Forest owners need young spruce stands thinned without driving machines between the trees, where wheels crush roots and compact the soil. A forestry service company will equip one crew per forest district. It needs a battery-electric tree-thinning drone with a slung harvesting tool. The drone hovers over a chosen tree while the tool strips the branches, saws the stem and holds it. It then flies the tree to the nearest road.

Crews work all winter from small clearings, wearing gloves. The saw must take the 10 inch bars and 3/8 inch low-profile chain they already stock. A loss of power on the tool must not drop the tree. In an emergency the pilot must be able to shed the load. A stop button, an arming key and a remote termination command must each stop every rotor without relying on software. No single supply fault may stop the rotors in flight.

| Target | Limit |
|---|---|
| Volume | 12 a year |
| Heaviest tree lifted | 140 kg |
| Stems held and sawn | 40 to 200 mm |
| Force to strip one green 15 mm branch | 2.5 kN |
| Tool travel down the stem | at least 9 m |
| Clear height between landing gear and tool, at the closest | at least 2.5 m |
| Span over turning rotors | at most 7 m |
| Circle the tool fits through | at most 1.6 m |
| Mass ready to fly, without a tree | at most 230 kg |
| Lift with the heaviest tree | at least 1.3 times weight |
| Hover with the heaviest tree | at least 5 min |
| Weather | −20 °C, rain, snow, gusts of 13 m/s |
| Batteries | changed without tools, at most 6 kg each |

## Design

**What the tree asks of the aircraft**

I budget 177 kg without a tree: 117 kg for the aircraft and 60 kg for the tool. Adding up the parts gives nearer 203 kg before cables. That is an estimate still to be weighed, so I size for it. With a 140 kg tree the drone hovers at 343 kg, or 3.4 kN.

The other governing cases are full thrust with nothing slung, which bends the arms most, and stopping the falling tool.

**Six rotors inside seven metres**

At the 7 m limit, four rotors could have a radius of 1.4 m, but losing one ends control. Eight shrink to 0.93 m, giving 22 m² of disc against 24 m² for six, and need two more drive sets. I choose six two-blade carbon rotors of 1 m radius, centred 2.1 m from the aircraft's axis. The span is 6.2 m, with about 90 mm between neighbouring discs at the closest.

Each rotor is tilted 15° about its arm. This costs 3% of the lift, so each must give 3,365 / (6 × 0.968) = 579 N in laden hover. Ideal power is 5.0 kW, or about 7.2 kW at 70% efficiency. At 30 turns a second that is 38 Nm, exactly the motor's continuous rating; its peak is 70 Nm. There is no continuous margin, so laden flights must stay short. Cables will take the torque past that rating, so the motors' heating over 5 min has to be worked out, and a stronger motor chosen if they get too hot.

The tilt pays twice. A quarter of the thrust now pushes sideways at 2.1 m, about 300 Nm of yaw per rotor against 38 Nm from drag alone. It also opposes the sideways pull of the load bridles.

**Hanging the load from the arm tips**

Hung from the hub, the load would leave each arm root with about 1.0 kNm in laden hover. Three vee bridles from the arm tips cut that to roughly 0.45 kNm. The worst case is then 870 N of thrust with nothing slung: 870 N × 1.80 m = 1.6 kNm, before deducting the motor's weight and inertia.

The arms are 5052 sheet cones, 226 mm tapering to 114 mm, with a 1 mm wall. The root stress is 40 MPa. Moulded carbon would save about 1 kg an arm but needs a mould; a laser-cut blank, rolled and seam-welded, suits 72 a year. The hub is a welded box of six walls, twelve webs and two decks. Eight M8 screws hold each arm.

Three legs of bought 30 × 28 mm carbon tube brace the arm tips. The longest struts ring at about 33 Hz, just above the 30 turns a second of laden hover. Full thrust passes through that frequency. Lest a strut break and the drone tip on landing, all nine must be damped, and proved at every rotor speed. Stiffer tube would only meet the pulse of the two blades, which comes twice a turn: at about 40 Hz while the tool falls, and up to 74 Hz at full thrust.

**Three lines, with the winches on the tool**

One line would let the tool spin and tip; three hold it level and pointed. Winches on the aircraft would leave up to 10 m of loose line under the rotors after an emergency release. With winches on the tool, the lines fall with it. Each line hangs from a 10 kN release with a load cell.

Tool and tree load each line with about 0.7 kN, its lean included, or roughly 40 Nm on the 58 mm winding radius; the gearmotor gives 122 Nm. At 720°/s it hoists at up to 0.73 m/s. The drum is only 30 mm wide, so the line leans under 2° and winds level.

**Stripping by falling**

Driven feed rollers would need 2.5 kN × 4 m/s = 10 kW. I let the tool fall instead. At 4 m/s its budgeted 60 kg hold 480 J, and one 15 mm branch takes at most 2,500 N × 15 mm = 38 J. If a thick whorl stops it, the winches lift it for another drop.

A slipping clutch in each winch then brakes at 650 N a line. Three lines stop the tool in 0.35 m, and the aircraft feels no more than the weight of the tool with the heaviest tree.

Three knives of 14 mm wear steel, each spanning 140°, overlap around the stem at staggered heights. One 30 Nm servo closes them through a ring gear. A torsion bar in each shaft lets each knife ride over swellings alone. Above, three ribs with rolled vee forks sweep the passage like an iris to centre the treetop.

**Holding a stem by its end grain**

A self-locking 4 kN screw works between the tails of two jaws. On a 60 mm stem each jaw presses with 4 × 72 / 181 = 1.6 kN. Smooth vees at a friction of 0.2 would hold about 0.9 kN, and the tree weighs 1.4 kN. The jaws are therefore toothed wear steel, ground to an edge that sinks in.

A 3 kW motor drives the chain directly at 22 m/s. A 40 Nm hollow actuator swings the bar 69° across the stem.

**Processes for twelve a year**

Sheet, decks and jaws are laser cut, and bent, rolled or ground as needed. Shafts and fittings are turned or milled; bends and diameters stay simple. The gear cover, ring nodes and rib forks are sintered nylon, which needs no tooling. The dome and cuffs are vacuum formed with draft. Motors, packs, servos, bearings, saw bar and chain, releases and carbon tube are bought.

**Power, cut-off and wiring**

Six 89 V, 12 Ah packs feed two busbars, each through a 200 A fuse on the plus bar. Once all is bolted up, both bars and their terminals are brushed with 1 mm of insulating rubber. Each motor has its own fuse and contactor. Two converters feed two coil channels, and either holds all six contactors. The stop button, key and termination receiver each open both channels, with no chip in the coil circuit. The receiver has a lead from each channel, which also feeds it straight from that channel's converter.

Power leads run inside the arms with a slack turn, so a motor seat can be drawn out and unplugged. The tool has its own 48 V packs and a radio; no cable runs up the lines. Chain oil reaches the swinging bar by hose.

**Building and servicing it**

The tool is built first: frame, knives, saw, grip, ribs, winches and electronics. Then the hub is welded and the arms are bolted on in opposite pairs, followed by power, belly, legs, avionics, motors and releases. Root cuffs slide up the arms to uncover the screws. The chain can be changed with its guard on.

**Check against the brief**

- Volume, 12 a year: met; no process needs more.
- 140 kg tree: lift and winches suffice. The bite in green and frozen wood is to be tested.
- Stems of 40 to 200 mm: met. The grip spans 36 to 220 mm and the decks open to 228 mm. The bar's nose reaches 323 mm from its pivot, and a 200 mm stem ends at 208 + 100 = 308 mm; after its 69° swing the chain is about 10 mm through.
- 2.5 kN branch: energy suffices; knife strength is to be tested.
- Travel of 9 m: met, 10 m.
- Clear height of 2.5 m: met, about 3.0 m with the tool fully hauled in.
- Span of 7 m: met, 6.2 m.
- Tool circle of 1.6 m: met, 1.44 m over the camera at a platform's end.
- Mass of 230 kg: to be weighed; 177 kg budgeted, about 203 kg estimated before cables.
- Lift of 1.3: met at the estimated mass, 6 × 870 × 0.968 / 3,365 = 1.5.
- Hover of 5 min: to be tested. Six rotors at 7.2 kW draw about 48 kW through drives of 90% efficiency; 80% of 6.4 kWh then lasts 6 min, and frost will cut it.
- Weather: to be tested, above all the swinging load in gusts.
- Batteries: met, 5.2 kg for a flight pack and 3.9 kg for a tool pack. Socket screws would call for a key, so thumb screws hold them all: two to a flight pack and four to a tool pack.
- Work in gloves: missed. The flight pack's handle leaves the fingers only 20 mm, and must stand out further.
- Stock bar and chain: drawn for a 10 inch bar of 1.3 mm gauge and 3/8 inch low-profile chain of 40 drive links. Mounts differ between makes, so the company must be asked which bars it stocks.
- Tree held without power: provided, as the screw locks itself and the winches brake; to be tested together with the bite.
- Load shedding: provided; to be tested under load.
- Rotor cut-off: provided by contacts alone, though the termination receiver needs its supply; to be tested on the bench. Its maker must also confirm that no software decodes the command. Fed through the flight controller, the receiver would fail with it, so both converters feed it directly, through a fuse and diode each.
- Supply fault: covered for the loss of one pack, converter or coil channel. A short in a pack's lead would be fed by the other five packs through the busbars, which all motors share, so each pack's lead is fused where it joins the plus bar. With one pack gone, full thrust takes 960 / 5 = 192 A through each 200 A fuse. That is only 4% under its rating, so how long it holds has to be read from its curve, and a larger fuse and lead chosen if that is too short. Between the bars, bare terminals would leave a gap of 5 mm for a loose screw to bridge; under the rubber, a short takes two breaks in it. That the rubber is whole and that the right fuses blow has to be tested, and also that they blow before the protection inside the other packs switches these off. A motor's own fuse can still stop its rotor, so it must also be tested that the drone then stays level while the pilot sheds the load: with the opposite rotor idling for balance, the other four lift 4 × 870 × 0.968 = 3,369 N against 3,365 N before cables, which leaves nothing for control. With cables the drone sinks, so the rotors must get more thrust, or the line releases must open by themselves when a rotor stops.

The winch unit is light for a motor with clutch and brake, and the grip actuator is short for its stroke. Both may have to be built to order.

One more need is missed: nothing damps the leg struts yet. What can damp them down to −20 °C, and how much each strut needs, has to be worked out. The model that follows has neither this damping, nor the deeper handle, nor the remedy for a stopped rotor, and must have all three before its release.

design.py (build123d, millimetres) builds the pieces and their assembly, and ends with product, the parts list, where each made piece names the folder of its shop programs. Its other words: bodies: what moves as one, the first standing still; joins: how the copies of a body hold; joints: a tree, each at 0 in the pose drawn; loops: pins that close a linkage; couples: gears, screws, belts and cables; cables: drawn only; order: each copy with the way it comes from, and how far; show: about six seconds of the product at work; stands: false if it is held, hung or bolted down; yearly: how many are made in a year; spec: the ratings, loads, sizes and flows of such a product; drives: what moves each axis; tools: tool points with their payload; balances: it walks, flies, swims or balances. Part 1 of 5:

FILE: design.py
"""Six-rotor tree-thinning drone with its slung harvesting tool."""

import math
from collections import namedtuple
from contextlib import contextmanager

from build123d import *


def sin(a):
    return math.sin(math.radians(a))


def cos(a):
    return math.cos(math.radians(a))


def tan(a):
    return math.tan(math.radians(a))


def polar(r, a, *z):
    return (r * cos(a), r * sin(a), *z)


# ---------------------------------------------------------------- standards
PITCH = {3: 0.5, 4: 0.7, 5: 0.8, 6: 1, 8: 1.25, 10: 1.5}  # ISO 261, coarse
CLEAR = {3: 3.4, 4: 4.5, 5: 5.5, 6: 6.6, 8: 9, 10: 11}  # ISO 273, medium
SINK = 2.24  # ISO 10642 head, in diameters
CLINCH_HOLE, ROOT_NUT_HOLE, STANDOFF_HOLE = 6.4, 10.5, 4.2  # M5 and M8 clinch nuts, M3 clinch standoff
BEARINGS = {"6005": (25, 47, 12, 32), "6002": (15, 32, 9, 20.4)}  # bore, outside, width, inner ring; sealed, with low-temperature grease, and of clearance C4 for their press fits in aluminium
LEAD_IN = 0.5
SEAT_PRESS, JOURNAL_PRESS, BUSH_PRESS = 0.02, 0.01, 0.04  # interference on the diameter; a shoulder or flange backs each
FOAM_T, FOAM_GAP = 3, 2  # the lid gasket, free and fitted
UP, DOWN = (0, 0, 1), (0, 0, -1)

# ---------------------------------------------------------------- aircraft: the arms' axes meet at its origin
HUB_HEIGHT = 12500
ARM_ANGLES = [30 + 60 * k for k in range(6)]
LEG_ANGLES = [0, 120, 240]
DIHEDRAL = 13
MOTOR_CIRCLE, ROTOR_RADIUS = 2100, 1000
ROTOR_TILT = 15  # about each arm, away from its leg
BLADE_ANGLES = [72, -29, -15, 40, -32, 30]  # of each rotor, from its arm's line
FOOT_CIRCLE, FOOT_DROP = 2390, 1100
RELEASE_CIRCLE, RELEASE_DROP = 1485, 1110
TOOL_DROP = 6130

WALL_AT, ARM_ROOT, ARM_TIP = 290, 303, 1995
ARM_ROOT_R, ARM_TIP_R, ARM_WALL, ARM_SEAM = 113, 57, 1, 0.2
BOND = 0.25
POD_AT, POD_HOLE, POD_CLOCK = 1630, 10, -39
FLANGE_D, FLANGE_PILOT, FLANGE_BORE, FLANGE_SPIGOT, ROOT_CIRCLE = 256, 216, 211, 40, 240
CUFF_END, CUFF_WALL, CUFF_SCREW_AT, CUFF_SCREW_ANGLES = 460, 1.6, 7, (135, 225)  # it slides up the arm to uncover the root screws
SLEEVE_D, SLEEVE_LAP, SLEEVE_BORE, SEAT_AT, SEAT_SPIGOT = 124, 40, 115, 2000, 24
SLEEVE_SCREW_AT, SLEEVE_SCREW_ANGLES = 12, (45, 135, 225, 315)
SEAT_NOSE_D, SEAT_LENGTH, SEAT_BORE, SEAT_FLOOR, SEAT_DUCT = 104, 212, 96, 42, 24
SEAT_SINK, SEAT_STEP, SEAT_BELLY = 15, 100, 50
SEAT_POCKET = (-76, 48, 64, 22, 11)  # middle, length, width, depth, corner
SEAT_WELL_D, SEAT_WELL, SEAT_DRAIN = 38, 18, 4
BRIDLE_EYE_AT, STRUT_EYE_AT = 66, 106
ESC_PLATE, ESC_CIRCLE, ESC_D, ESC_LENGTH = 92, 80, 68, 110

# Rotor motor: heights are measured from the seat's flat
PILOT_D, PILOT = 54, 3
CARRIER_FLANGE_D, CARRIER_FLANGE, CARRIER_CIRCLE, CARRIER_TUBE, CARRIER_TOP = 96, 7, 76, 56, 62
STATOR_D, STATOR_SEAT, STACK = 160, 16, (22, 58)
MAGNET_D, MAGNETS, MAGNET_T, AIR_GAP = 176, (20, 60), 3, 0.8
BELL_D, BELL_RIM, BELL_WEB, BELL_TOP = 182, 18, 70, 76
BELL_WINDOWS, BELL_WINDOW_RADII, BELL_SPOKE, BELL_CORNER = 6, (44, 78), 16, 6
SHAFT_FLANGE_D, SHAFT_GAP, SHAFT_PILOT, ROTOR_CIRCLE = 62, 0.8, 20, 50
SHAFT_END, SHAFT_HOLLOW, SHAFT_FLOOR = 116, 14, 24  # the pilot takes the bell before its magnets reach the stator
WAVES, WAVE_FREE, WAVE_FITTED = 4, 3.2, 2.9
ROTOR_BOSS_D, ROTOR_BOSS, CLAMP_T, CAP_D, CAP_T = 76, 28, 4, 31, 4
CONING = 4
AEROFOIL = [(0, 0), (0.04, 0.24), (0.14, 0.42), (0.32, 0.49), (0.55, 0.41), (0.8, 0.24), (1, 0.08)]  # shares of the chord and of the thickness
BLADE = [(30, 50, 24, 0), (70, 52, 18, 8), (130, 60, 12, 17), (250, 64, 9, 16), (500, 60, 7.5, 11), (750, 54, 6, 8), (930, 46, 5, 6), (980, 34, 3.6, 6), (ROTOR_RADIUS, 16, 2, 6)]  # radius, chord, thickness, pitch

WALL_T, HUB_TOP, HUB_BOTTOM = 3, 208, -78
WEB_AT, WEB_T, WEB_DEPTH, WEB_WAIST, WEB_END = 33, 2.5, 60, 26, 42  # two webs behind each wall carry the arm's 1.3 kNm into the decks
TOP_DECK, TOP_DECK_T, HATCH_D, HATCH_SLOT = 256, 3, 260, (185, 30)
BODY, MIDDLE_T, BELLY, BELLY_T = 405, 2.5, -355, 2.5
PANEL_FACE, PANEL_W, PANEL_T, PANEL_FLANGE = 403, 172, 2, 28
PANEL_SCREWS = [(386, -60), (386, 60)]
LEG_SCREWS = [(x, y) for x in (355, 386) for y in (-20, 20)]
LEG_BLOCK = (60, 60, 25)
SWITCH_PANEL_AT, STOP_AT, KEY_AT, BUTTON_HOLE = 300, (0, -150), (0, -215), 22.3
PACK = (85, 220, 266)
TRAY_T, TRAY_WALL, TRAY_BACK = 1.6, 30, 272  # 14 gauge, stiff enough to be tumbled
THUMB_SCREWS, SOCKET_SCREWS = [(380, -80), (380, 80)], [(288, -36), (288, 36)]
PACK_CONTACTS, CONTACT_AT = [(-20, 8), (0, 6), (20, 10)], 26  # place and diameter of plus, pilot and minus
GUIDE, GUIDE_AT, GUIDE_SCREWS = (84, 12, 13), (360, 62), (-22, 22)  # off the middle, so a pack enters one way up only
DUCT_AT, DUCT_D = (225, 75), 44
DOME_R, DOME_SKIRT, DOME_WALL, DOME_DRAFT = 186, 50, 2, 3
DOME_FOAM, DOME_GAP = 4, 2.7  # its seal, free and fitted: thick enough for the scatter of a trimmed rim
DOME_POST_D, DOME_POST, DOME_SCREW_AT, DOME_ANGLES = 16, 24, 17, (45, 135, 225, 315)
AVIONICS_D, AVIONICS_T, ISOLATOR, ISOLATOR_CIRCLE = 316, 2, 15, 146
BUS_T, BUS_W, BUS_HEIGHT, PLUS_R, MINUS_R, FUSE_PITCH = 4, 24, 45, 92, 54, 51
CONTACTOR_AT, CONTACTOR_SCREW = PLUS_R + FUSE_PITCH + 17, 35
BOARD, BOARD_T, BOARD_HOLES = (100, 70), 1.6, [(x, y) for x in (-45, 45) for y in (-30, 30)]
BOARD_AT, STANDOFF = (0, -165), 10
SAFETY_PLUGS = {"converter": (43, 0), "key": (33, -19), "stop": (22, -19), "avionics": (24, 19), "receiver": (11, 5)}  # of the first channel; the second's are mirrored
COMPUTER_PLUG, COIL_PLUGS = (0, 28), [(10 * k - 25, -29) for k in range(6)]
ANTENNAS = [polar(335, a) for a in (60, 180, 300)]

# Bought cases: length, width, height, half the distance between their two screws, screw, place
Case = namedtuple("Case", "l w h screw m at")
AVIONICS = {"Flight controller": Case(95, 46, 16, 40, 3, (0, 0)), "Satellite receiver": Case(70, 50, 22, 28, 3, (0, 82)), "Command radio": Case(76, 48, 20, 30, 3, (-45, -80)), "Termination receiver": Case(60, 40, 18, 24, 3, (50, -80))}
COMPUTER = Case(160, 110, 58, 65, 4, (0, 110))
CONVERTER = Case(110, 62, 32, 45, 4, (150, -50))
STEREO = Case(175, 44, 34, 60, 4, (0, -30))
RANGER = Case(56, 44, 46, 20, 4, (0, -95))

# Legs, of stock carbon tube. The struts ring at 33 and 39 Hz, above the 19 to 30 turns a second at which the rotors hover; but full thrust passes through 33, and the pulse of the two blades through 39, so they must still be damped
STRUT_D, STRUT_WALL = 30, 1
FORK_SHOULDER, FORK_SPIGOT, FORK_FLATS, FORK_FLATS_TO, FORK_THROAT, FORK_BORE = 30, 42, 21, 11, 15, 24
EYE_D, EYE_T, EYE_AT, EYE_NUT, EYE_STUD, PIN = 20, 10, 24, 5, 13, 8
FOOT_D, FOOT_T, FOOT_RIM, PAD_T = 140, 15, 6, 10
FOOT_EYES = [polar(38, a) for a in (180, 75, -75)]

# Line releases hang from their yokes
YOKE_HOLES, YOKE_DROP, RELEASE_LENGTH, LINK_LENGTH, RIG_T = 24, 28, 132, 190, 8
EYELET_D, EYE_BOLT_AT, EYE_BOLT_STUD = 12, 22.5, 17

# ---------------------------------------------------------------- tool: its origin is on the stem's axis, on top of the main deck
STEM_R, CROWN = 30, 1860
PLATE_T, DECK_R, PASSAGE = 6, 205, 228
TUBE_D, TUBE_T, TUBE_SEAM = 236, 2.5, 0.2  # wide enough for a trunk of 220
RIM_GAP, RIM_RELIEF = 0.5, 5  # the tree's weight sets each jaw's root down on the tube's rim, which lies lower where the toes pass
RIM_REST = (104, 168)  # from and to which angle a rest runs
TOOL_FLOOR = -330
WINCH_DUCT_D, DECK_DUCT_D = 22, 16
PLATFORM, PLATFORM_END = [(170, 62), (240, 62), (300, 170)], 88  # half outline, and how far it runs past the middle of its box
BOX_AT, PACK_AT, BOX, MAT_T = 487, 600, (150, 300, 84), 3
BOX_SCREWS = [(x, y) for x in (-55, 15) for y in (-134, 134)]
GLAND_AT, GLAND_SLOT = 50, 36
GLANDS = {"sensors": (-127, 20), "winch 3": (-96, 20), "saw": (-61, 25), "pack 2": (-23, 25), "pack 1": (23, 25), "servos": (61, 25), "winch 2": (96, 20), "winch 1": (127, 20)}  # place and thread
GLAND_FLATS = {20: 24, 25: 30}
BOX_WALL, LID_T = 3, 2.5
LID_SCREWS = [(x, y) for x in (-67, 67) for y in (-142, 0, 142)]
STAY_D, STAY_WALL, STAY_TOP, STAY_FOOT = 16, 2, (440, 22), (143, 60)
RIB_DECK_T, RIB_DECK_R = 5, 168
FUNNEL_D, FUNNEL_WALL, FUNNEL_FOOT, FUNNEL_SHORT, FUNNEL_SOCKET = 25, 2, 142, 22, 34
RING_R, RING_Z, RING_TUBE, RING_WALL, OUTRIGGER_R, TUBE_SHORT = 300, 480, 14, 1.5, 470, 20
NODE_ARM, NODE_W, NODE_FLOOR, NODE_CAP, FAIRLEAD_D = 46, 22, 13, 2, 16

# Winches, in a platform's frame
DRUM_AT, DRUM_D, DRUM_W, DRUM_FLANGE_D, DRUM_FLANGE = (320, 62), 60, 30, 144, 3  # so narrow that the line leans 1.6 degrees at most, and winds level by itself
DRUM_HUB, DRUM_CONE_D, DRUM_FILLET = 8, 140, 3  # the wound line spreads the flanges, so they thicken toward the hub and their roots are rounded
CHEEK_AT, CHEEK, CHEEK_SCREW, GEARHEAD_SCREW, ENCODER_SCREW = 24, (88, 106, 15), 18, 34, 29
HOOD_GAP, HOOD_WALL, HOOD_W, HOOD_MOUTH, HOOD_SCREW = 1.5, 2.5, 44, (12, 56), 81  # the gap is too narrow for a loose turn to pass
LINE_D, LINE_R, PAY_OUT, HAUL_IN = 5, 58, 10000, 1500
STUB_D, STUB_FLATS = 20, 16  # the two-flat end of the drums and the knife servo

# Treetop ribs
RIB_ANGLES, RIB_PIVOT, RIB_T, RIB_SHUT = (60, 180, 300), (158, 17), 6, 28
RIB_SERVO_SCREWS = [(150, 29), (194, 29)]
RIB_STUB, RIB_FLATS = 12, 9
VEE_AT, VEE_REACH, VEE_T, VEE_W, VEE_ROLL = (10, 322), 90, 7, 18, 25  # the forks are rolled like the leaves of an iris, so that they overlap, in step or not
VEE_SCREWS, VEE_BLOCK = [(24, -8), (40, -8)], 16

# Grip: the left jaw as it lies closed on the stem
JAW_PIVOT, JAW_TAIL, JAW_T, JAW_LOW, JAW_HIGH = (-160, 85), (-232, 170), 10, 31, 48
JAW_VEE, JAW_THROAT, JAW_EDGE, JAW_LAND, JAW_PLAY = 90, 12, 60, 1, 0.4
TOOTH_PITCH, GULLET_D = 10, 6
TOE_RUN_OUT, HEEL_RUN_OUT = [(8, -150)], [(-56, 30), (-140, 20)]  # the root is hollowed behind the heel, so that the open jaw leaves the passage free
GRIP_OPEN, GRIP_BITE = 124, 16  # the actuator's stroke each way: stems of 36 to 220, with 3 left to bite
CRANK, CRANK_ANGLES, SYNC_T, SYNC_PIN, SYNC_EYE = 33, (195, -46), 6, 12, 22
LINK_EYE = 28  # the cross link holds the stalled actuator when one jaw is blocked
DECK_POSTS = [(176, 44), (176, -44)]
BUSH_WALL, BUSH_LIP, BUSH_LENGTH, BUSH_FLANGE, JAW_PIN = 1.5, 5, 10, 1.5, 20  # ISO 3547 flanged bushes
FLOOR_BUSH = (2, 6, 14, 2)  # wall, lip, length and flange of the ISO 3547 flanged bush of 30

# Knives and their gearing
MODULE, RING_TEETH, PINION_TEETH, BACKLASH = 2, 132, 20, 0.2
KNIFE_CIRCLE = MODULE * (RING_TEETH + PINION_TEETH) / 2
GEAR_BORE, GEAR_AT, GEAR_W, PINION_W, KEEPER_D, KEEPER_T = 245, 1, 11, 12, 52, 2
TRACK_D, TRACK_W, ROLLER_T, ROLLER_PLAY = 258, 5.5, 6, 0.08  # the ring gear runs on three rollers about the knives' shafts
LINER_PLAY = 0.25  # on the tube and in the ring gear; frost closes the one and opens the other, and heat the reverse
COVER_PLAY = 1.2  # on the tube; frost takes 0.8 of it
GEAR_COVER, COVER_WALL, COVER_EARS = 26, 1.6, [polar(146, a) for a in (45, 180, 300)]
KNIFE_R, KNIFE_T, KNIFE_H, KNIFE_ARC, KNIFE_TAIL, KNIFE_BEVEL, KNIFE_LAND = 116, 14, 40, 140, 50, 60, 0.4  # for 2.5 kN, a green branch of 15
KNIFE_TIP = 24  # its back falls toward the tip, which so has room to spring under the knife above
KNIFE_RELIEF, RELIEF_ANGLE = 1.5, 30  # the counter-bevel, on which the edge rides up out of the stem
KNIFE_SHUT, KNIFE_OVER = 32.5, 4
KNIFE_PLAY, PINION_ROOM = 0.7, 1.2  # over a shaft's shoulder and over its end; the sawn torsion bar and the stack on it scatter by 0.5
KNIFE_EDGES = {"Upper": (120, -384), "Middle": (0, -449), "Lower": (240, -493)}  # where each is pivoted, and the height of its edge
KNIFE_SHAFT_D, KNIFE_JOURNAL, KNIFE_SPIGOT, KNIFE_BORE, TORSION_BAR = 30, 25, 29, 20, 10  # each bar is a spring of 4 Nm a degree
HOLDER_H, HOLDER_RISE, HOLDER_SOCKET, HOLDER_BOSS, HOLDER_WELD = 34, 11, 25, 44, 44
KNIFE_SERVO_AT, KNIFE_SERVO_CIRCLE = 90, 40
SKID_D, SKID_TIP, SKID_BOTTOM, HOLDER_SKID, FLOOR_SKID = 20, 14, -507, polar(36, -45), (-130, 217)  # the tool stands on three skids, its edges clear of the ground

# Saw: its frame has x along the parked bar, which lies behind the middle knife, where the branches are already off
SAW_AT, SAW_SWING = (140, 154), 69
SWING_CIRCLE, SWING_OUTPUT, HUB_CIRCLE, HOLDER_CIRCLE = 68, 50, 40, 48
HOLDER_AT, HOLDER_T, HOLDER_END, BAR_STUDS, BAR_PLATE_T = -376, 12, 87, (50, 74), 3
BAR_SET, COVER_T, STUD = 6, 2, 32  # the tensioner slides the bar so far each way
TENSIONER, TENSIONER_D, TENSIONER_H, TENSIONER_PIN = (64, 14), 10, 9.5, 6
BAR_TAIL, BAR_LENGTH, BAR_W, BAR_T, NOSE_R, SPROCKET_R = 24, 323, 60, 4.4, 20, 17.5  # a 10 inch bar, for 40 links of 3/8 inch low profile chain
SPLINES, SPLINE_D, SPLINE_ROOT, SPLINE_GROOVE, RIM_T = 7, 19, 16.6, 4, 8  # the small spline of rim sprockets
GUARD_Y, GUARD_T, GUARD_BOTTOM, GUARD_SCREWS = 204, 3, -406, [(x, 188) for x in (-125, -60, 5)]
GUARD_FLANGE, GUARD_LIP, GUARD_ENDS = 26, 64, (-200, 36)
GUARD_RELIEF = 51  # about the upper knife's shaft: its holder swings 3 clear of the flange
OILER = Case(64, 50, 96, 22, 4, (50, 160))
TOOL_CAMERA, TOOL_RANGER_AT = Case(46, 40, 50, 15, 4, (PACK_AT + 80, -140)), (372, -143)
SAW_DRIVER, TOOL_CONVERTER = Case(84, 46, 30, 48, 3, (-18, -88)), Case(70, 34, 22, 41, 3, (-18, 104))
FUSE_BLOCK = Case(110, 32, 26, 45, 4, (67, 58))  # its place is on the box's outer wall
TOOL_BOARD_AT, TOOL_CONTACTOR_AT, BOX_BOSS = (-18, 46), (-18, -28), 9
TOOL_PLUGS = {"converter": (43, 14), "camera": (43, -14), "rangefinder": (-8, -27), "stop": (-32, 22), "coil": (-28, -27), "radio": (10, -27), "can": (28, -27), "precharge": (-1, 15)}

# ---------------------------------------------------------------- sizes that follow
MOTOR_AT = MOTOR_CIRCLE / cos(DIHEDRAL)
MOTOR_PLANE = Plane((SEAT_SINK * cos(DIHEDRAL), 0, MOTOR_AT - SEAT_AT - SEAT_SINK * sin(DIHEDRAL)), x_dir=(sin(DIHEDRAL), 0, cos(DIHEDRAL)), z_dir=(-cos(DIHEDRAL), 0, sin(DIHEDRAL)))
PANEL_TOP = HUB_BOTTOM - MIDDLE_T
FLOOR_UNDER = TOOL_FLOOR - PLATE_T
PINION_AT = ROLLER_T + 0.1
TUBE_TOP = JAW_LOW - RIM_GAP - RIM_RELIEF
SYNC_AT = (JAW_LOW + JAW_HIGH + JAW_T - SYNC_T) / 2
RIB_DECK = JAW_LOW + JAW_HIGH + JAW_T
BAR_TOP = HOLDER_AT - HOLDER_T - BAR_PLATE_T
SAW_PLANE = BAR_TOP - BAR_T / 2
JAW_CRANKS = [(JAW_PIVOT[0] + CRANK * cos(a), JAW_PIVOT[1] + CRANK * sin(a)) for a in CRANK_ANGLES]
SYNC_ENDS = [JAW_CRANKS[0], (JAW_CRANKS[1][0], -JAW_CRANKS[1][1])]
SYNC_LENGTH = math.dist(*SYNC_ENDS)
RIB_TOP = RIB_DECK + RIB_DECK_T
FUNNEL_LEAN = math.degrees(math.atan2(RING_R - FUNNEL_FOOT, RING_Z - RIB_TOP))
FUNNEL_LENGTH = math.hypot(RING_R - FUNNEL_FOOT, RING_Z - RIB_TOP) - FUNNEL_SHORT
OUTRIGGER_SPAN = math.dist(polar(RING_R, 30), (OUTRIGGER_R, 0))
OUTRIGGER_SPREAD = math.degrees(math.asin(RING_R / 2 / OUTRIGGER_SPAN))
STAY_LENGTH = math.dist((*STAY_TOP, -PLATE_T), (*STAY_FOOT, TOOL_FLOOR))
STAY_LEAN = math.degrees(math.acos((-PLATE_T - TOOL_FLOOR) / STAY_LENGTH))
DOME_POST_R = DOME_R + (DOME_SKIRT - DOME_POST) * tan(DOME_DRAFT) - DOME_POST_D / 2 - 0.1


def arm_radius(station):
    return ARM_ROOT_R + (ARM_TIP_R - ARM_ROOT_R) * (station - ARM_ROOT) / (ARM_TIP - ARM_ROOT)


def swung(points, angles):
    """Points of the plan, repeated about the middle."""
    return [(x * cos(a) - y * sin(a), x * sin(a) + y * cos(a)) for a in angles for x, y in points]


def case_screws(case, at=None):
    x, y = at or case.at
    return [(x - case.screw, y), (x + case.screw, y)]


def circle_of(d, count, first=0, at=(0, 0)):
    return [(at[0] + d / 2 * cos(first + 360 * k / count), at[1] + d / 2 * sin(first + 360 * k / count)) for k in range(count)]


# ---------------------------------------------------------------- features
Bore = namedtuple("Bore", "at along d depth tap thread sink ream", defaults=(0, 0, 0, False))


def tapped(at, along, m, thread, through=False):
    return Bore(tuple(at), tuple(along), m - PITCH[m], thread if through else thread + 3 * PITCH[m], m, thread)


def cut_bores(bores):
    """Drills, taps, reams and countersinks the part that is being built."""
    tools = []
    for b in bores:
        plane = Plane(b.at, z_dir=b.along)
        half = [(0, -1), (max(b.sink, b.tap, b.d) / 2, -1)]
        if b.sink:
            half += [(b.sink / 2, 0), (b.d / 2, (b.sink - b.d) / 2)]
        if b.tap:
            half += [(b.tap / 2, b.thread)] + [(b.d / 2, b.thread)] * (b.depth > b.thread)
        if b.depth > b.thread:
            half += [(b.d / 2, b.depth)]
        outline = Wire.make_polygon([(r, 0, z) for r, z in half + [(0, b.depth)]])
        tools.append(plane * Solid.revolve(Face(outline), 360, Axis.Z))
    add(tools, mode=Mode.SUBTRACT)


def rounds(points, d, mode=Mode.SUBTRACT):
    """Circles in the sketch that is being drawn."""
    with Locations(*points):
        Circle(d / 2, mode=mode)


def stepped(*rows, bore=False, lead=LEAD_IN):
    """The outline (radius, z) of a shaft or a bore from rows (diameter, from, to), or (first, last diameter, from, to) for a cone, with a lead-in on each edge that stands out."""
    rows = [(r[0] / 2, r[-3] / 2, r[-2], r[-1]) for r in rows]
    way, points = -1 if bore else 1, []
    for k, (r0, r1, z0, z1) in enumerate(rows):
        before = way * (r0 - rows[k - 1][1]) if k else math.inf
        after = way * (r1 - rows[k + 1][0]) if k + 1 < len(rows) else math.inf
        points += [(r0 - way * lead, z0), (r0, z0 + lead)] if before > 2 * lead and lead else [(r0, z0)]
        points += [(r1, z1 - lead), (r1 - way * lead, z1)] if after > 2 * lead and lead else [(r1, z1)]
    return [p for k, p in enumerate(points) if not k or math.dist(p, points[k - 1]) > 1e-6]


def half_section(outer, inner=None):
    """The face between two outlines (radius, z); a third number is the radius of the arc that leads to that point, negative if it is hollow."""
    points = list(outer) + (list(inner[::-1]) if inner else [(0, z) for r, z, *_ in (outer[-1], outer[0]) if r])
    with BuildSketch(Plane.XZ) as section:
        with BuildLine():
            for a, b in zip(points, points[1:] + points[:1]):
                RadiusArc(a[:2], b[:2], -b[2]) if len(b) > 2 else Line(a[:2], b[:2])
        make_face()
    return section.sketch


def turned(outer, inner=None, bores=()):
    with BuildPart() as part:
        revolve(half_section(outer, inner), Axis.Z)
        if bores:
            cut_bores(bores)
    return part.part


def plate(sketch, thickness, bores=()):
    with BuildPart() as part:
        extrude(sketch, thickness, dir=UP)
        if bores:
            cut_bores(bores)
    return part.part


def ring(outside, inside, z0, z1, mode=Mode.ADD):
    """A ring or disc about z, in the part that is being built."""
    outline = Wire.make_polygon([(inside / 2, 0, z0), (outside / 2, 0, z0), (outside / 2, 0, z1), (inside / 2, 0, z1)])
    add(Solid.revolve(Face(outline), 360, Axis.Z), mode=mode)


def block(x0, x1, y0, y1, z0, z1, mode=Mode.ADD, corner=0):
    solid = Solid.make_box(x1 - x0, y1 - y0, z1 - z0, Plane((x0, y0, z0)))
    add(solid.fillet(corner, solid.edges().filter_by(Axis.Z)) if corner else solid, mode=mode)


def peg(at, along, d, length, mode=Mode.ADD):
    add(Solid.make_cylinder(d / 2, length, Plane(at, z_dir=along)), mode=mode)


def hexagon(flats, z0, z1, mode=Mode.ADD):
    """A hexagon about z, with a corner on x, in the part that is being built."""
    with BuildSketch(Plane.XY.offset(z0)) as sketch:
        RegularPolygon(flats / 2, 6, major_radius=False)
    add(Solid.extrude(sketch.sketch.face(), (0, 0, z1 - z0)), mode=mode)


def two_flats(d, flats, plane=Plane.XY):
    """A round with two flats, which face along y."""
    with BuildSketch(plane) as sketch:
        Circle(d / 2)
        Rectangle(2 * d, flats, mode=Mode.INTERSECT)
    return sketch.sketch


def mill_flats(flats, z0, z1):
    for y0, y1 in ((flats / 2, 40), (-40, -flats / 2)):
        block(-40, 40, y0, y1, z0, z1, Mode.SUBTRACT)


def gear_outline(teeth):
    """Involute teeth of 20 degrees, the first on +x."""
    pitch_r = MODULE * teeth / 2
    base, root, tip = pitch_r * cos(20), pitch_r - 1.25 * MODULE, pitch_r + MODULE
    involute = lambda r: math.degrees(math.sqrt((r / base) ** 2 - 1) - math.acos(base / r))
    half = lambda r: 90 / teeth - math.degrees(BACKLASH / 2 / pitch_r) + involute(pitch_r) - involute(max(r, base))
    start = max(root, base)
    radii = [start + (tip - start) * f for f in (0, 0.15, 0.4, 0.7, 1)]
    edges = []
    for k in range(teeth):
        a, step = 360 * k / teeth, 360 / teeth
        rising, falling = [polar(r, a - half(r), 0) for r in radii], [polar(r, a + half(r), 0) for r in radii[::-1]]
        edges += [Edge.make_spline(rising), Edge.make_line(rising[-1], falling[0]), Edge.make_spline(falling)]
        gap = [polar(root, a + half(root), 0), polar(root, a + step - half(root), 0)]
        gap = [falling[-1], *gap, polar(start, a + step - half(start), 0)] if start > root else gap
        edges += [Edge.make_line(p, q) for p, q in zip(gap, gap[1:])]
    return Face(Wire(edges))


def channel(path, thickness, width, plane):
    """A bent strip: path is its outer face in the plane, and every bend has an inner radius of one thickness."""
    with BuildSketch(plane) as section:
        outer = Wire.make_polygon([(*p, 0) for p in path], close=False)
        ways = [(Vector(b) - Vector(a)).normalized() for a, b in zip(path, path[1:])]
        lefts = [Vector(-w.Y, w.X) for w in ways]
        inner = [Vector(p) + (lefts[max(k - 1, 0)] + lefts[min(k, len(lefts) - 1)]) * thickness / (2 if k in (0, len(path) - 1) else 1) for k, p in enumerate(path)]
        Polygon(*path, *[(p.X, p.Y) for p in inner[::-1]], align=None)
        for corners, radius in ((inner[1:-1], thickness), ([Vector(v) for v in outer.vertices()][1:-1], 2 * thickness)):
            fillet([v for v in section.vertices() if any((Vector(v) - c).length < 1e-6 for c in corners)], radius)
    extrude(section.sketch, width / 2, both=True)


# ================================================================ arm
ARM_DRAIN = [Bore((arm_radius(POD_AT), 0, POD_AT - ARM_ROOT), (-1, 0, 0), POD_HOLE, 4)]  # drain and cable hole


def make_arm():
    length = ARM_TIP - ARM_ROOT
    with BuildPart() as part:
        revolve(half_section([(ARM_ROOT_R, 0), (ARM_TIP_R, length)], [(ARM_ROOT_R - ARM_WALL, 0), (ARM_TIP_R - ARM_WALL, length)]), Axis.Z)
        block(-2 * ARM_ROOT_R, 0, -ARM_SEAM / 2, ARM_SEAM / 2, 0, length, Mode.SUBTRACT)  # the seam, welded shut
        cut_bores(ARM_DRAIN)
    return part.part


FLANGE_T = ARM_ROOT - WALL_AT
SPIGOT_DS = [2 * (arm_radius(ARM_ROOT + s) - ARM_WALL - BOND) for s in (0, FLANGE_SPIGOT)]
ROOT_FLANGE = (stepped((FLANGE_PILOT, -WALL_T, 0), (FLANGE_D, 0, FLANGE_T), (*SPIGOT_DS, FLANGE_T, FLANGE_T + FLANGE_SPIGOT)),
               stepped((FLANGE_BORE, -WALL_T, 4), (FLANGE_BORE, FLANGE_BORE + 6, 4, FLANGE_T), (FLANGE_BORE + 6, FLANGE_T, FLANGE_T + FLANGE_SPIGOT), bore=True))
ROOT_SCREWS = circle_of(ROOT_CIRCLE, 8, 22.5)
CUFF_SCREW_WAYS = [(polar(FLANGE_D / 2, a, CUFF_SCREW_AT), polar(1, a, 0)) for a in CUFF_SCREW_ANGLES]
ROOT_BORES = [Bore((*p, 0), UP, CLEAR[8], FLANGE_T) for p in ROOT_SCREWS] + [tapped(at, -Vector(out), 4, 9) for at, out in CUFF_SCREW_WAYS]


def make_root_flange():
    return turned(*ROOT_FLANGE, ROOT_BORES)


CUFF_LENGTH = CUFF_END - WALL_AT
CUFF = [(FLANGE_D / 2 + 0.8, 1), (FLANGE_D / 2 + 0.1, FLANGE_T), (127, 24), (121.5, 52), (114.3, 92), (110, 135), (arm_radius(CUFF_END) + 0.3, CUFF_LENGTH)]  # its inner face
CUFF_SEAT = CUFF_WALL + 0.55
CUFF_BORES = [Bore(tuple(Vector(at) + Vector(out) * CUFF_SEAT), tuple(-Vector(out)), CLEAR[4], 3) for at, out in CUFF_SCREW_WAYS]


def make_cuff():
    with BuildPart() as part:
        with BuildSketch(Plane.XZ):
            with BuildLine():
                inner, outer = Spline(*CUFF), Spline(*[(r + CUFF_WALL, z) for r, z in CUFF])
                Line(inner @ 0, outer @ 0)
                Line(inner @ 1, outer @ 1)
            make_face()
        revolve(axis=Axis.Z)
        cut_bores(CUFF_BORES)
    return part.part


# The sleeve and the seat share their origin, at the seat's inner end.
SLEEVE_START, SLEEVE_STOP = ARM_TIP - SLEEVE_LAP - SEAT_AT, ARM_TIP - SEAT_AT + 0.05
TIP_SLEEVE = (stepped((SLEEVE_D - 4, SLEEVE_D, SLEEVE_START, SLEEVE_START + 12), (SLEEVE_D, SLEEVE_START + 12, SEAT_SPIGOT)),
              stepped((2 * (arm_radius(ARM_TIP - SLEEVE_LAP) + BOND), 2 * (ARM_TIP_R + BOND), SLEEVE_START, SLEEVE_STOP), (SLEEVE_BORE - 7, SLEEVE_STOP, -1), (SLEEVE_BORE, -1, SEAT_SPIGOT), bore=True, lead=0.3))
SLEEVE_BORES = [Bore(polar(SLEEVE_D / 2, a, SLEEVE_SCREW_AT), polar(-1, a, 0), CLEAR[5], 6, sink=5 * SINK) for a in SLEEVE_SCREW_ANGLES]


def make_tip_sleeve():
    return turned(*TIP_SLEEVE, SLEEVE_BORES)


SEAT_SPIGOT_D = SLEEVE_BORE - 0.08
MOTOR_SEAT = (stepped((SEAT_SPIGOT_D, 0, SEAT_SPIGOT), (SLEEVE_D, SEAT_SPIGOT, 34), (SLEEVE_D, SEAT_NOSE_D, 34, 100))[:-2] + [(SEAT_NOSE_D / 2, 100), (SEAT_NOSE_D / 2, SEAT_LENGTH - 30), (SEAT_NOSE_D / 2 - 30, SEAT_LENGTH, 30)],
              [(SEAT_BORE / 2 + LEAD_IN, 0), (SEAT_BORE / 2, LEAD_IN), (SEAT_BORE / 2, SEAT_FLOOR), (SEAT_DUCT / 2, SEAT_FLOOR), (SEAT_DUCT / 2, 66), (0, 66), (0, SEAT_LENGTH)])
CARRIER_SCREWS, ESC_SCREWS = circle_of(CARRIER_CIRCLE, 6), circle_of(ESC_CIRCLE, 4, 45)
SEAT_TOP_BORES = [tapped(MOTOR_PLANE.from_local_coords((*p, 0)), -MOTOR_PLANE.z_dir, 6, 11) for p in CARRIER_SCREWS]
SEAT_EYE_BORES = [tapped((SEAT_BELLY, 0, z), (-1, 0, 0), 10, stud + 2.5) for z, stud in ((STRUT_EYE_AT, EYE_STUD), (BRIDLE_EYE_AT, EYE_BOLT_STUD))]
SEAT_DRAINS = [Bore(tuple(MOTOR_PLANE.from_local_coords(p)), tuple(-MOTOR_PLANE.z_dir), SEAT_DRAIN, 40) for p in [(0, 0, -SEAT_WELL)] + [(SEAT_POCKET[0], y, -SEAT_POCKET[3]) for y in (-24, 24)]]
SEAT_JIG_BORES = [tapped(polar(SEAT_SPIGOT_D / 2, a, SLEEVE_SCREW_AT), polar(-1, a, 0), 5, 10, through=True) for a in SLEEVE_SCREW_ANGLES] + [tapped((*p, SEAT_FLOOR), UP, 4, 10) for p in ESC_SCREWS]


def make_motor_seat():
    middle, length, width, depth, corner = SEAT_POCKET
    with BuildPart() as part:
        revolve(half_section(*MOTOR_SEAT), Axis.Z)
        with BuildSketch(MOTOR_PLANE):
            Rectangle(2 * SEAT_STEP, 2 * SLEEVE_D)
        extrude(amount=SLEEVE_D, mode=Mode.SUBTRACT)
        with BuildSketch(MOTOR_PLANE), Locations((middle, 0)):
            RectangleRounded(length, width, corner)
        extrude(amount=-depth, mode=Mode.SUBTRACT)
        with Locations(MOTOR_PLANE):
            CounterBoreHole(SEAT_WELL_D / 2, PILOT_D / 2, PILOT + 1, SEAT_WELL)
        block(SEAT_BELLY, SLEEVE_D, -SLEEVE_D, SLEEVE_D, SEAT_FLOOR, SEAT_LENGTH, Mode.SUBTRACT)
        cut_bores(SEAT_TOP_BORES + SEAT_EYE_BORES + SEAT_JIG_BORES + SEAT_DRAINS)
    return part.part


MOTOR_LEADS = [(7, 0, -6.8), (7, 6.4, 0), (7, 0, 6.8), (3, -7, 0)]  # diameter and place of the three phases and the sensors' lead


ESC_SOCKET, ESC_BACK = 16, SEAT_FLOOR - ESC_LENGTH


def make_motor_controller():
    """Its power stage sits on the cold plate, and sheds 140 W through paste into the seat, which stands in the rotor's wash.

    Its sealed socket reaches through the seat's floor, so the motor is plugged in from outside.
    """
    with BuildPart() as part:
        revolve(half_section(stepped((ESC_D, -ESC_LENGTH, -6), (ESC_PLATE, -6, 0), (SEAT_DUCT - 0.1, 0, ESC_SOCKET))), Axis.Z)
        for y in (-16, 16):
            peg((0, y, -ESC_LENGTH), DOWN, 14, 12)  # battery plugs
        peg((20, 0, -ESC_LENGTH), DOWN, 9, 8)  # throttle plug
        cut_bores([Bore((*p, 0), DOWN, CLEAR[4], 6) for p in ESC_SCREWS] + [Bore((x, y, ESC_SOCKET), DOWN, d, 4) for d, x, y in MOTOR_LEADS])
    return part.part


SADDLE_TOP, SADDLE_SCREW = 84, 42
SADDLE_WRAP = 23  # degrees each way round the arm; there its skirts end blunt, square to the skin


def make_saddle():
    """Bonded on an arm, under a camera or an antenna."""
    with BuildPart() as part:
        with BuildSketch(Plane.YZ.offset(58)):
            RectangleRounded(64, 120, 14)
        with BuildSketch(Plane.YZ.offset(SADDLE_TOP)):
            RectangleRounded(46, 100, 10)
        loft()
        for side in (1, -1):
            split(bisect_by=Plane((0, 0, 0), z_dir=polar(1, side * (SADDLE_WRAP + 90), 0)), keep=Keep.BOTTOM)
        revolve(half_section([(arm_radius(POD_AT + s) + 0.2, s) for s in (-70, 70)]), Axis.Z, mode=Mode.SUBTRACT)
        cut_bores([Bore((SADDLE_TOP, 0, 0), (-1, 0, 0), POD_HOLE, 20)] + [Bore((SADDLE_TOP, 0, z), (-1, 0, 0), 3.4, 11.5) for z in (-SADDLE_SCREW, SADDLE_SCREW)])
    return part.part


def pod_foot():
    block(-50, 50, -23, 23, 0, 4, corner=10)
    cut_bores([Bore((x, 0, 4), DOWN, CLEAR[4], 4) for x in (-SADDLE_SCREW, SADDLE_SCREW)])


def make_arm_camera():
    with BuildPart() as part:
        pod_foot()
        ring(24, 0, 4, 22)
        with Locations((0, 0, 52)):
            Sphere(34)
        peg((0, -48, 52), (0, 1, 0), 56, 96)
        peg((0, 0, 52), (0.5, 0, 0.87), 30, 46)
    return part.part


def make_heading_antenna():
    with BuildPart() as part:
        pod_foot()
        revolve(half_section([(14, 4), (14, 50), (6, 58, 8)]), Axis.Z)
    return part.part


# ================================================================ rotor motor
BORE, RACE, WIDTH = BEARINGS["6005"][:3]
JOURNAL, RACE_SEAT = BORE + JOURNAL_PRESS, RACE - SEAT_PRESS
LOWER_BEARING, UPPER_BEARING = -PILOT, CARRIER_TOP - WIDTH
STATOR_CARRIER = (stepped((PILOT_D - 0.05, -PILOT, 0), (CARRIER_FLANGE_D, 0, CARRIER_FLANGE), (CARRIER_TUBE + 8, CARRIER_FLANGE, STATOR_SEAT), (CARRIER_TUBE - 0.05, STATOR_SEAT, CARRIER_TOP)),
                  stepped((RACE_SEAT, -PILOT, LOWER_BEARING + WIDTH), (RACE - 7, LOWER_BEARING + WIDTH, UPPER_BEARING - WAVE_FITTED), (RACE + 0.03, UPPER_BEARING - WAVE_FITTED, CARRIER_TOP), bore=True))  # the upper bearing slides in its seat
STATOR_PIN = polar(CARRIER_CIRCLE / 2, 30)
CARRIER_BORES = [Bore((*p, CARRIER_FLANGE), DOWN, CLEAR[6], CARRIER_FLANGE) for p in CARRIER_SCREWS] + [Bore((*STATOR_PIN, CARRIER_FLANGE), DOWN, 5, CARRIER_FLANGE, ream=True)]


def make_stator_carrier():
    return turned(*STATOR_CARRIER, CARRIER_BORES)


def make_stator():
    """24 wound teeth on a six-spoke hub."""
    with BuildPart() as part:
        with BuildSketch(Plane.XY.offset(STACK[0])):
            Circle(STATOR_D / 2)
            with PolarLocations(STATOR_D / 2 - 10, 24, 7.5):
                Rectangle(24, 2.4, mode=Mode.SUBTRACT)
            Circle(50, mode=Mode.SUBTRACT)
        extrude(amount=STACK[1] - STACK[0])
        with BuildSketch(Plane.XY.offset(STACK[0] - 8)), PolarLocations(67, 24):
            Rectangle(18, 12.4)
        extrude(amount=STACK[1] - STACK[0] + 16)
        with BuildSketch(Plane.XY.offset(STATOR_SEAT)):
            Circle(CARRIER_TUBE / 2 + 4)
            with PolarLocations(41, 6, 30):
                Rectangle(22, 10)
            Circle(CARRIER_TUBE / 2, mode=Mode.SUBTRACT)
        extrude(amount=STACK[1] - STATOR_SEAT)
        cut_bores([Bore((*STATOR_PIN, STATOR_SEAT), UP, 5.1, 12)])
    return part.part


def make_magnet_ring():
    """28 magnets in a steel ring."""
    with BuildPart() as part:
        with BuildSketch(Plane.XY.offset(MAGNETS[0])):
            Circle(MAGNET_D / 2)
            Circle(STATOR_D / 2 + AIR_GAP, mode=Mode.SUBTRACT)
            with PolarLocations(STATOR_D / 2 + AIR_GAP, 28):
                Rectangle(2 * MAGNET_T, 2.5, mode=Mode.SUBTRACT)
        extrude(amount=MAGNETS[1] - MAGNETS[0])
    return part.part


ROTOR_SCREWS = circle_of(ROTOR_CIRCLE, 6)
BELL = ([(BELL_D / 2 - LEAD_IN, BELL_RIM), (BELL_D / 2, BELL_RIM + LEAD_IN), (BELL_D / 2, BELL_TOP - 9), (BELL_D / 2 - 9, BELL_TOP)],
        stepped((MAGNET_D + 0.1, BELL_RIM, MAGNETS[1]), (MAGNET_D - 8, MAGNETS[1], BELL_WEB - 3), (MAGNET_D - 8, MAGNET_D - 14, BELL_WEB - 3, BELL_WEB), (SHAFT_PILOT, BELL_WEB, BELL_TOP), bore=True))
BELL_BORES = [Bore((*p, BELL_TOP), DOWN, CLEAR[6], BELL_TOP - BELL_WEB) for p in ROTOR_SCREWS]


def bell_windows():
    with BuildSketch(Plane.XY.offset(BELL_TOP)) as sketch:
        Circle(BELL_WINDOW_RADII[1])
        Circle(BELL_WINDOW_RADII[0], mode=Mode.SUBTRACT)
        with PolarLocations(BELL_D / 4, BELL_WINDOWS, 30):
            Rectangle(BELL_D / 2, BELL_SPOKE, mode=Mode.SUBTRACT)
        fillet(sketch.vertices(), BELL_CORNER)
    return sketch.sketch


def make_bell():
    with BuildPart() as part:
        revolve(half_section(*BELL), Axis.Z)
        extrude(bell_windows(), BELL_TOP - BELL_WEB + 1, dir=DOWN, mode=Mode.SUBTRACT)
        cut_bores(BELL_BORES)
    return part.part


ROTOR_SHAFT = stepped((JOURNAL, LOWER_BEARING + 0.3, CARRIER_TOP), (CAP_D, CARRIER_TOP, CARRIER_TOP + SHAFT_GAP), (SHAFT_FLANGE_D, CARRIER_TOP + SHAFT_GAP, BELL_WEB), (SHAFT_PILOT - 0.04, BELL_WEB, SHAFT_END))
SHAFT_HOLE = Bore((0, 0, SHAFT_END), DOWN, SHAFT_HOLLOW, SHAFT_END - SHAFT_FLOOR)
SHAFT_THREAD = tapped((0, 0, LOWER_BEARING + 0.3), UP, 8, 15)
SHAFT_BORES = [tapped((*p, BELL_WEB), DOWN, 6, BELL_WEB - CARRIER_TOP - SHAFT_GAP, through=True) for p in ROTOR_SCREWS]


def make_rotor_shaft():
    return turned(ROTOR_SHAFT, None, [SHAFT_THREAD, SHAFT_HOLE] + SHAFT_BORES)


def make_shaft_plug():
    return turned(stepped((SHAFT_HOLLOW + 0.1, -8, 0), (SHAFT_PILOT - 2, 0, 1.5), lead=0.4))


def make_wave_washer():
    """Preloads both bearings with 150 N."""
    rise = (WAVE_FREE - 0.5) / 2
    inner, outer = [Edge.make_spline([polar(d / 2, a, rise * (1 + cos(WAVES * a))) for a in range(0, 360, 15)], periodic=True) for d in (RACE - 7, RACE - 1)]
    with BuildPart() as part:
        add(Solid.extrude(Face.make_surface_from_curves(inner, outer), (0, 0, 0.5)))
    return part.part


def sleeve(outside, inside, length):
    return stepped((outside, 0, length), lead=0.3), stepped((inside, 0, length), bore=True, lead=0.3)


BEARING_SPACER = sleeve(CAP_D, BORE + 0.2, UPPER_BEARING - LOWER_BEARING - WIDTH)
SHAFT_CAP = sleeve(CAP_D, CLEAR[8], CAP_T)


def make_bearing_spacer():
    return turned(*BEARING_SPACER)


def make_shaft_cap():
    return turned(*SHAFT_CAP)


CLAMP_BORE = [Bore((0, 0, CLAMP_T), DOWN, SHAFT_PILOT, CLAMP_T, ream=True)]


def make_clamp_plate():
    with BuildSketch() as sketch:
        Circle(ROTOR_BOSS_D / 2 - 2)
        rounds(ROTOR_SCREWS, CLEAR[6])
    return plate(sketch.sketch, CLAMP_T, CLAMP_BORE)


def make_rotor(hand):
    """A two-blade carbon rotor, coned as it flies; hand 1 turns anticlockwise, seen from above."""
    sections = []
    for radius, chord, thick, pitch in BLADE:
        rise = ROTOR_BOSS / 2 + max(radius - 70, 0) * tan(CONING)
        point = lambda u, v: Vector(radius, hand * ((0.35 - u) * chord * cos(pitch) - v * sin(pitch)), rise + (0.35 - u) * chord * sin(pitch) + v * cos(pitch))
        back, face = [[point(u, side * v * thick + 0.1 * chord * u * (1 - u) * (radius > 100)) for u, v in AEROFOIL] for side in (1, -1)]
        steps = list(range(len(AEROFOIL)))
        sections.append(Wire([Edge.make_spline(back, parameters=steps), Edge.make_line(back[-1], face[-1]), Edge.make_spline(face[::-1], parameters=steps)]))
    blade = Solid.make_loft(sections)
    with BuildPart() as part:
        Cylinder(ROTOR_BOSS_D / 2, ROTOR_BOSS, rotation=(0, 0, 90), align=(Align.CENTER, Align.CENTER, Align.MIN))
        add([blade, Rot(0, 0, 180) * blade])
        cut_bores([Bore((0, 0, 0), UP, SHAFT_PILOT, ROTOR_BOSS)] + [Bore((*p, 0), UP, CLEAR[6], ROTOR_BOSS) for p in ROTOR_SCREWS])
    return part.part


def make_rotor_cw():
    return make_rotor(-1)


def make_rotor_ccw():
    return make_rotor(1)


# ================================================================ centre body
def make_hub_wall():
    top, bottom = (WALL_AT * sin(DIHEDRAL) - HUB_TOP) / cos(DIHEDRAL), ((WALL_AT - WALL_T) * sin(DIHEDRAL) - HUB_BOTTOM) / cos(DIHEDRAL)
    half = lambda x: ((WALL_AT - WALL_T) * cos(DIHEDRAL) + x * sin(DIHEDRAL)) * tan(30) - 0.05
    with BuildSketch() as sketch:
        Polygon((top, -half(top)), (bottom, -half(bottom)), (bottom, half(bottom)), (top, half(top)), align=None)
        Circle(FLANGE_PILOT / 2 + 0.2, mode=Mode.SUBTRACT)
        rounds(ROOT_SCREWS, ROOT_NUT_HOLE)
    return plate(sketch.sketch, WALL_T)


def make_hub_web():
    """x is the distance from the aircraft's axis, and y the height."""
    wall = lambda z, depth=0: ((WALL_AT - WALL_T - z * sin(DIHEDRAL)) / cos(DIHEDRAL) - depth, z)
    waist = wall((HUB_TOP + HUB_BOTTOM) / 2, WEB_WAIST)
    with BuildSketch() as sketch:
        Polygon(wall(HUB_BOTTOM), wall(HUB_TOP), wall(HUB_TOP, WEB_DEPTH), wall(HUB_TOP - WEB_END, WEB_DEPTH), waist, wall(HUB_BOTTOM + WEB_END, WEB_DEPTH), wall(HUB_BOTTOM, WEB_DEPTH), align=None)
        fillet(sketch.vertices().sort_by_distance((*waist, 0))[0], 100)
    return plate(sketch.sketch, WEB_T)


ISOLATORS = circle_of(2 * ISOLATOR_CIRCLE, 6)
DOME_POSTS = [polar(DOME_POST_R, a) for a in DOME_ANGLES]


def make_top_deck():
    with BuildSketch() as sketch:
        RegularPolygon(TOP_DECK, 6, major_radius=False)
        fillet(sketch.vertices(), 12)
        Circle(HATCH_D / 2, mode=Mode.SUBTRACT)
        for angle in ARM_ANGLES[:3]:
            SlotOverall(2 * HATCH_SLOT[0], HATCH_SLOT[1], rotation=angle, mode=Mode.SUBTRACT)  # lets a driver reach the contactors
        rounds(DOME_POSTS, CLEAR[5])
        rounds(ISOLATORS, CLEAR[4])
    return plate(sketch.sketch, TOP_DECK_T)


PANEL_ANGLES = [60 * k for k in range(6)]
GUIDE_HOLES = [(GUIDE_AT[0] + x, GUIDE_AT[1]) for x in GUIDE_SCREWS]

INSULATORS = swung([(PLUS_R, 0)], LEG_ANGLES) + swung([(MINUS_R, 0)], (60, 180, 300))


def make_middle_deck():
    with BuildSketch() as sketch:
        RegularPolygon(BODY, 12, major_radius=False, rotation=15)
        fillet(sketch.vertices(), 30)
        rounds(swung(PANEL_SCREWS, PANEL_ANGLES), CLEAR[5])
        rounds(swung([DUCT_AT], ARM_ANGLES) + [(0, 0)], DUCT_D)
        rounds(INSULATORS, CLEAR[6])
        rounds(swung(GUIDE_HOLES, ARM_ANGLES), CLEAR[4])
        rounds(swung([(CONTACTOR_AT, y) for y in (-CONTACTOR_SCREW, CONTACTOR_SCREW)], ARM_ANGLES), CLEAR[5])
    return plate(sketch.sketch, MIDDLE_T)


CONVERTERS = [CONVERTER.at, (-CONVERTER.at[0], CONVERTER.at[1])]
STANDOFFS = [(BOARD_AT[0] + x, BOARD_AT[1] + y) for x, y in BOARD_HOLES]


def make_belly_deck():
    with BuildSketch() as sketch:
        RegularPolygon(BODY, 12, major_radius=False, rotation=15)
        fillet(sketch.vertices(), 30)
        rounds(swung(PANEL_SCREWS, PANEL_ANGLES) + swung(LEG_SCREWS[2:], LEG_ANGLES), CLEAR[5])
        rounds(swung(LEG_SCREWS[:2], LEG_ANGLES), CLINCH_HOLE)
        rounds(swung(THUMB_SCREWS, ARM_ANGLES), CLEAR[6])
        rounds(swung(SOCKET_SCREWS, ARM_ANGLES), CLEAR[5])
        with PolarLocations(348, 6, 30):
            SlotOverall(120, 70, rotation=90, mode=Mode.SUBTRACT)
        rounds([p for case in (COMPUTER, STEREO, RANGER) for p in case_screws(case)] + [p for at in CONVERTERS for p in case_screws(CONVERTER, at)], CLEAR[4])
        rounds([STEREO.at, RANGER.at], 14)
        rounds(STANDOFFS, STANDOFF_HOLE)
        rounds(ANTENNAS, 8.4)
    return plate(sketch.sketch, BELLY_T)


PANEL_SECTION = [(PANEL_FACE - PANEL_FLANGE, BELLY), (PANEL_FACE, BELLY), (PANEL_FACE, PANEL_TOP), (PANEL_FACE - PANEL_FLANGE, PANEL_TOP)]


def side_panel(holes=(), vents=()):
    with BuildPart() as part:
        channel(PANEL_SECTION, PANEL_T, PANEL_W, Plane.XZ)
        with BuildSketch(Plane.YZ.offset(PANEL_FACE)):
            with Locations(*[(0, z) for z in vents]):
                SlotOverall(110, 8)
            if holes:
                rounds(holes, BUTTON_HOLE, Mode.ADD)
        extrude(amount=-PANEL_T, mode=Mode.SUBTRACT)
        cut_bores([Bore((*p, z), way, CLINCH_HOLE, PANEL_T) for p in PANEL_SCREWS for z, way in ((BELLY, UP), (PANEL_TOP, DOWN))])
        cut_bores([Bore((*p, BELLY), UP, CLINCH_HOLE, PANEL_T) for p in LEG_SCREWS[2:]])
    return part.part


def make_side_panel():
    return side_panel(vents=(-130, -150, -170, -270, -290, -310))  # vents


def make_switch_panel():
    return side_panel((STOP_AT, KEY_AT), (-270, -290, -310))


TRAY_HALF = PACK[1] / 2 + 0.5 + TRAY_T
TRAY_SECTION = [(-TRAY_HALF, TRAY_WALL), (-TRAY_HALF, 0), (TRAY_HALF, 0), (TRAY_HALF, TRAY_WALL)]


def make_pack_tray():
    with BuildPart() as part:
        channel(TRAY_SECTION, TRAY_T, PANEL_FACE - TRAY_BACK, Plane.YZ.offset((PANEL_FACE + TRAY_BACK) / 2))
        cut_bores([Bore((*p, 0), UP, CLEAR[6], TRAY_T) for p in THUMB_SCREWS] + [Bore((*p, 0), UP, CLEAR[5], TRAY_T) for p in SOCKET_SCREWS])
    return part.part


PACK_BACK = PANEL_FACE - PACK[0]
PACK_BORES = [Bore((*p, 0), UP, 6, 14) for p in THUMB_SCREWS]
SOCKET_BORES = [Bore((*p, 0), UP, 5, 12) for p in SOCKET_SCREWS]


def make_flight_pack():
    depth, width, height = PACK
    with BuildPart() as part:
        with Locations((PANEL_FACE - depth / 2, 0, height / 2)):
            Box(*PACK)
        fillet(part.edges().filter_by(Axis.X), 8)
        chamfer(part.faces().sort_by(Axis.X)[-1].edges(), 3)
        for y in (-80, -40, 0, 40, 80):
            block(PANEL_FACE - 3, PANEL_FACE, y - 12, y + 12, 60, 236, Mode.SUBTRACT)
        block(PANEL_FACE - 3, PANEL_FACE + 30, -60, 60, CONTACT_AT - 9, CONTACT_AT + 9, corner=8)  # handle, in line with the contacts
        block(PANEL_FACE, PANEL_FACE + 20, -48, 48, CONTACT_AT - 9, CONTACT_AT + 9, Mode.SUBTRACT)
        block(PACK_BACK, PANEL_FACE, GUIDE_AT[1] - GUIDE[1] / 2 - 0.5, GUIDE_AT[1] + GUIDE[1] / 2 + 0.5, PANEL_TOP - GUIDE[2] - 0.5 - BELLY - TRAY_T, height, Mode.SUBTRACT)
        for y, d in PACK_CONTACTS:
            peg((PACK_BACK, y, CONTACT_AT), (-1, 0, 0), d, 18)
        cut_bores(PACK_BORES)
    return part.part


def make_pack_socket():
    with BuildPart() as part:
        block(TRAY_BACK + 6, PACK_BACK - 0.5, -45, 45, 0, 44, corner=5)
        cut_bores(SOCKET_BORES + [Bore((PACK_BACK - 0.5, y, CONTACT_AT), (-1, 0, 0), d + 0.2, 20, sink=d + 1.2) for y, d in PACK_CONTACTS])
    return part.part


def make_pack_guide():
    """Runs in a groove in the pack's top, so that the pack cannot cock."""
    length, width, height = GUIDE
    with BuildPart() as part:
        block(-length / 2, length / 2, -width / 2, width / 2, -height, 0)
        chamfer([edge for edge in part.faces().sort_by(Axis.X)[-1].edges() if edge.center().Z < 0], 3)
        cut_bores([Bore((x, 0, 0), DOWN, 3.4, height) for x in GUIDE_SCREWS])
    return part.part


DOME_INSIDE = [(DOME_R + (DOME_SKIRT - DOME_GAP) * tan(DOME_DRAFT), DOME_GAP), (DOME_R, DOME_SKIRT), (0, DOME_SKIRT + DOME_R * (1 - sin(DOME_DRAFT)) / cos(DOME_DRAFT), DOME_R / cos(DOME_DRAFT))]
DOME_OUTSIDE = [(DOME_INSIDE[0][0] + DOME_WALL, DOME_GAP), (DOME_R + DOME_WALL, DOME_SKIRT), (0, DOME_INSIDE[2][1] + DOME_WALL, DOME_INSIDE[2][2] + DOME_WALL)]
DOME_SCREW_R = DOME_R + DOME_WALL + (DOME_SKIRT - DOME_SCREW_AT) * tan(DOME_DRAFT)
DOME_BORES = [Bore(polar(DOME_SCREW_R, a, DOME_SCREW_AT), polar(-1, a, 0), 5, 4) for a in DOME_ANGLES]


def make_dome():
    with BuildPart() as part:
        revolve(half_section(DOME_OUTSIDE), Axis.Z)
        revolve(half_section(DOME_INSIDE), Axis.Z, mode=Mode.SUBTRACT)
        cut_bores(DOME_BORES)
    return part.part


def make_dome_seal():
    with BuildSketch() as sketch:
        Circle(DOME_R + 8)
        Circle(DOME_R + 1.5, mode=Mode.SUBTRACT)
    return plate(sketch.sketch, DOME_FOAM)


DOME_POST_BORES = [tapped((0, 0, 0), UP, 5, 9), tapped((DOME_POST_D / 2, 0, DOME_SCREW_AT), (-1, 0, 0), 4, DOME_POST_D, through=True)]


def make_dome_post():
    return turned([(DOME_POST_D / 2, 0), (DOME_POST_D / 2, DOME_POST)], None, DOME_POST_BORES)


def make_avionics_tray():
    with BuildSketch() as sketch:
        Circle(AVIONICS_D / 2)
        rounds(ISOLATORS, CLEAR[4])
        rounds([p for case in AVIONICS.values() for p in case_screws(case)], CLEAR[3])
        with Locations((-95, 20), (95, 20)):
            SlotOverall(110, 44, rotation=90, mode=Mode.SUBTRACT)
    return plate(sketch.sketch, AVIONICS_T)


def busbar(radius, posts):
    with BuildSketch() as sketch:
        Circle(radius + BUS_W / 2)
        Circle(radius - BUS_W / 2, mode=Mode.SUBTRACT)
        rounds(swung([(radius, 0)], ARM_ANGLES) + posts, CLEAR[6])
    return plate(sketch.sketch, BUS_T)


def make_plus_busbar():
    return busbar(PLUS_R, INSULATORS[:3])


def make_minus_busbar():
    return busbar(MINUS_R, INSULATORS[3:])


def bare_board():
    with BuildSketch() as sketch:
        RectangleRounded(*BOARD, 3)
        rounds(BOARD_HOLES, 3.2)
    return plate(sketch.sketch, BOARD_T)


def make_safety_board():
    return bare_board()


def make_tool_board():
    return bare_board()


# ================================================================ legs and rigging
STRUT_EYE = stepped((10, -EYE_STUD, EYE_NUT), (8, EYE_NUT, EYE_NUT + 3), (EYE_D, EYE_NUT + 3, EYE_AT + 1))[:-2] + [(EYE_D / 2, EYE_AT), (0, EYE_AT + EYE_D / 2, EYE_D / 2)]
EYE_BORE = [Bore((0, EYE_T / 2, EYE_AT), (0, -1, 0), PIN + 0.1, EYE_T, ream=True)]


def make_strut_eye():
    with BuildPart() as part:
        revolve(half_section(STRUT_EYE), Axis.Z)
        mill_flats(EYE_T, EYE_NUT + 2, 2 * EYE_AT)
        cut_bores(EYE_BORE)
    return part.part


FORK_END = FORK_SHOULDER + FORK_SPIGOT
STRUT_FORK = ([(0, -STRUT_D / 2), (STRUT_D / 2, 0, STRUT_D / 2)] + stepped((STRUT_D, 0, FORK_SHOULDER), (STRUT_D - 2 * STRUT_WALL - 0.4, FORK_SHOULDER, FORK_END))[2:])
FORK_HOLLOW = Bore((0, 0, FORK_END), DOWN, FORK_BORE, FORK_SPIGOT)
FORK_PIN = [Bore((0, FORK_FLATS / 2, 0), (0, -1, 0), PIN + 0.1, FORK_FLATS, ream=True)]
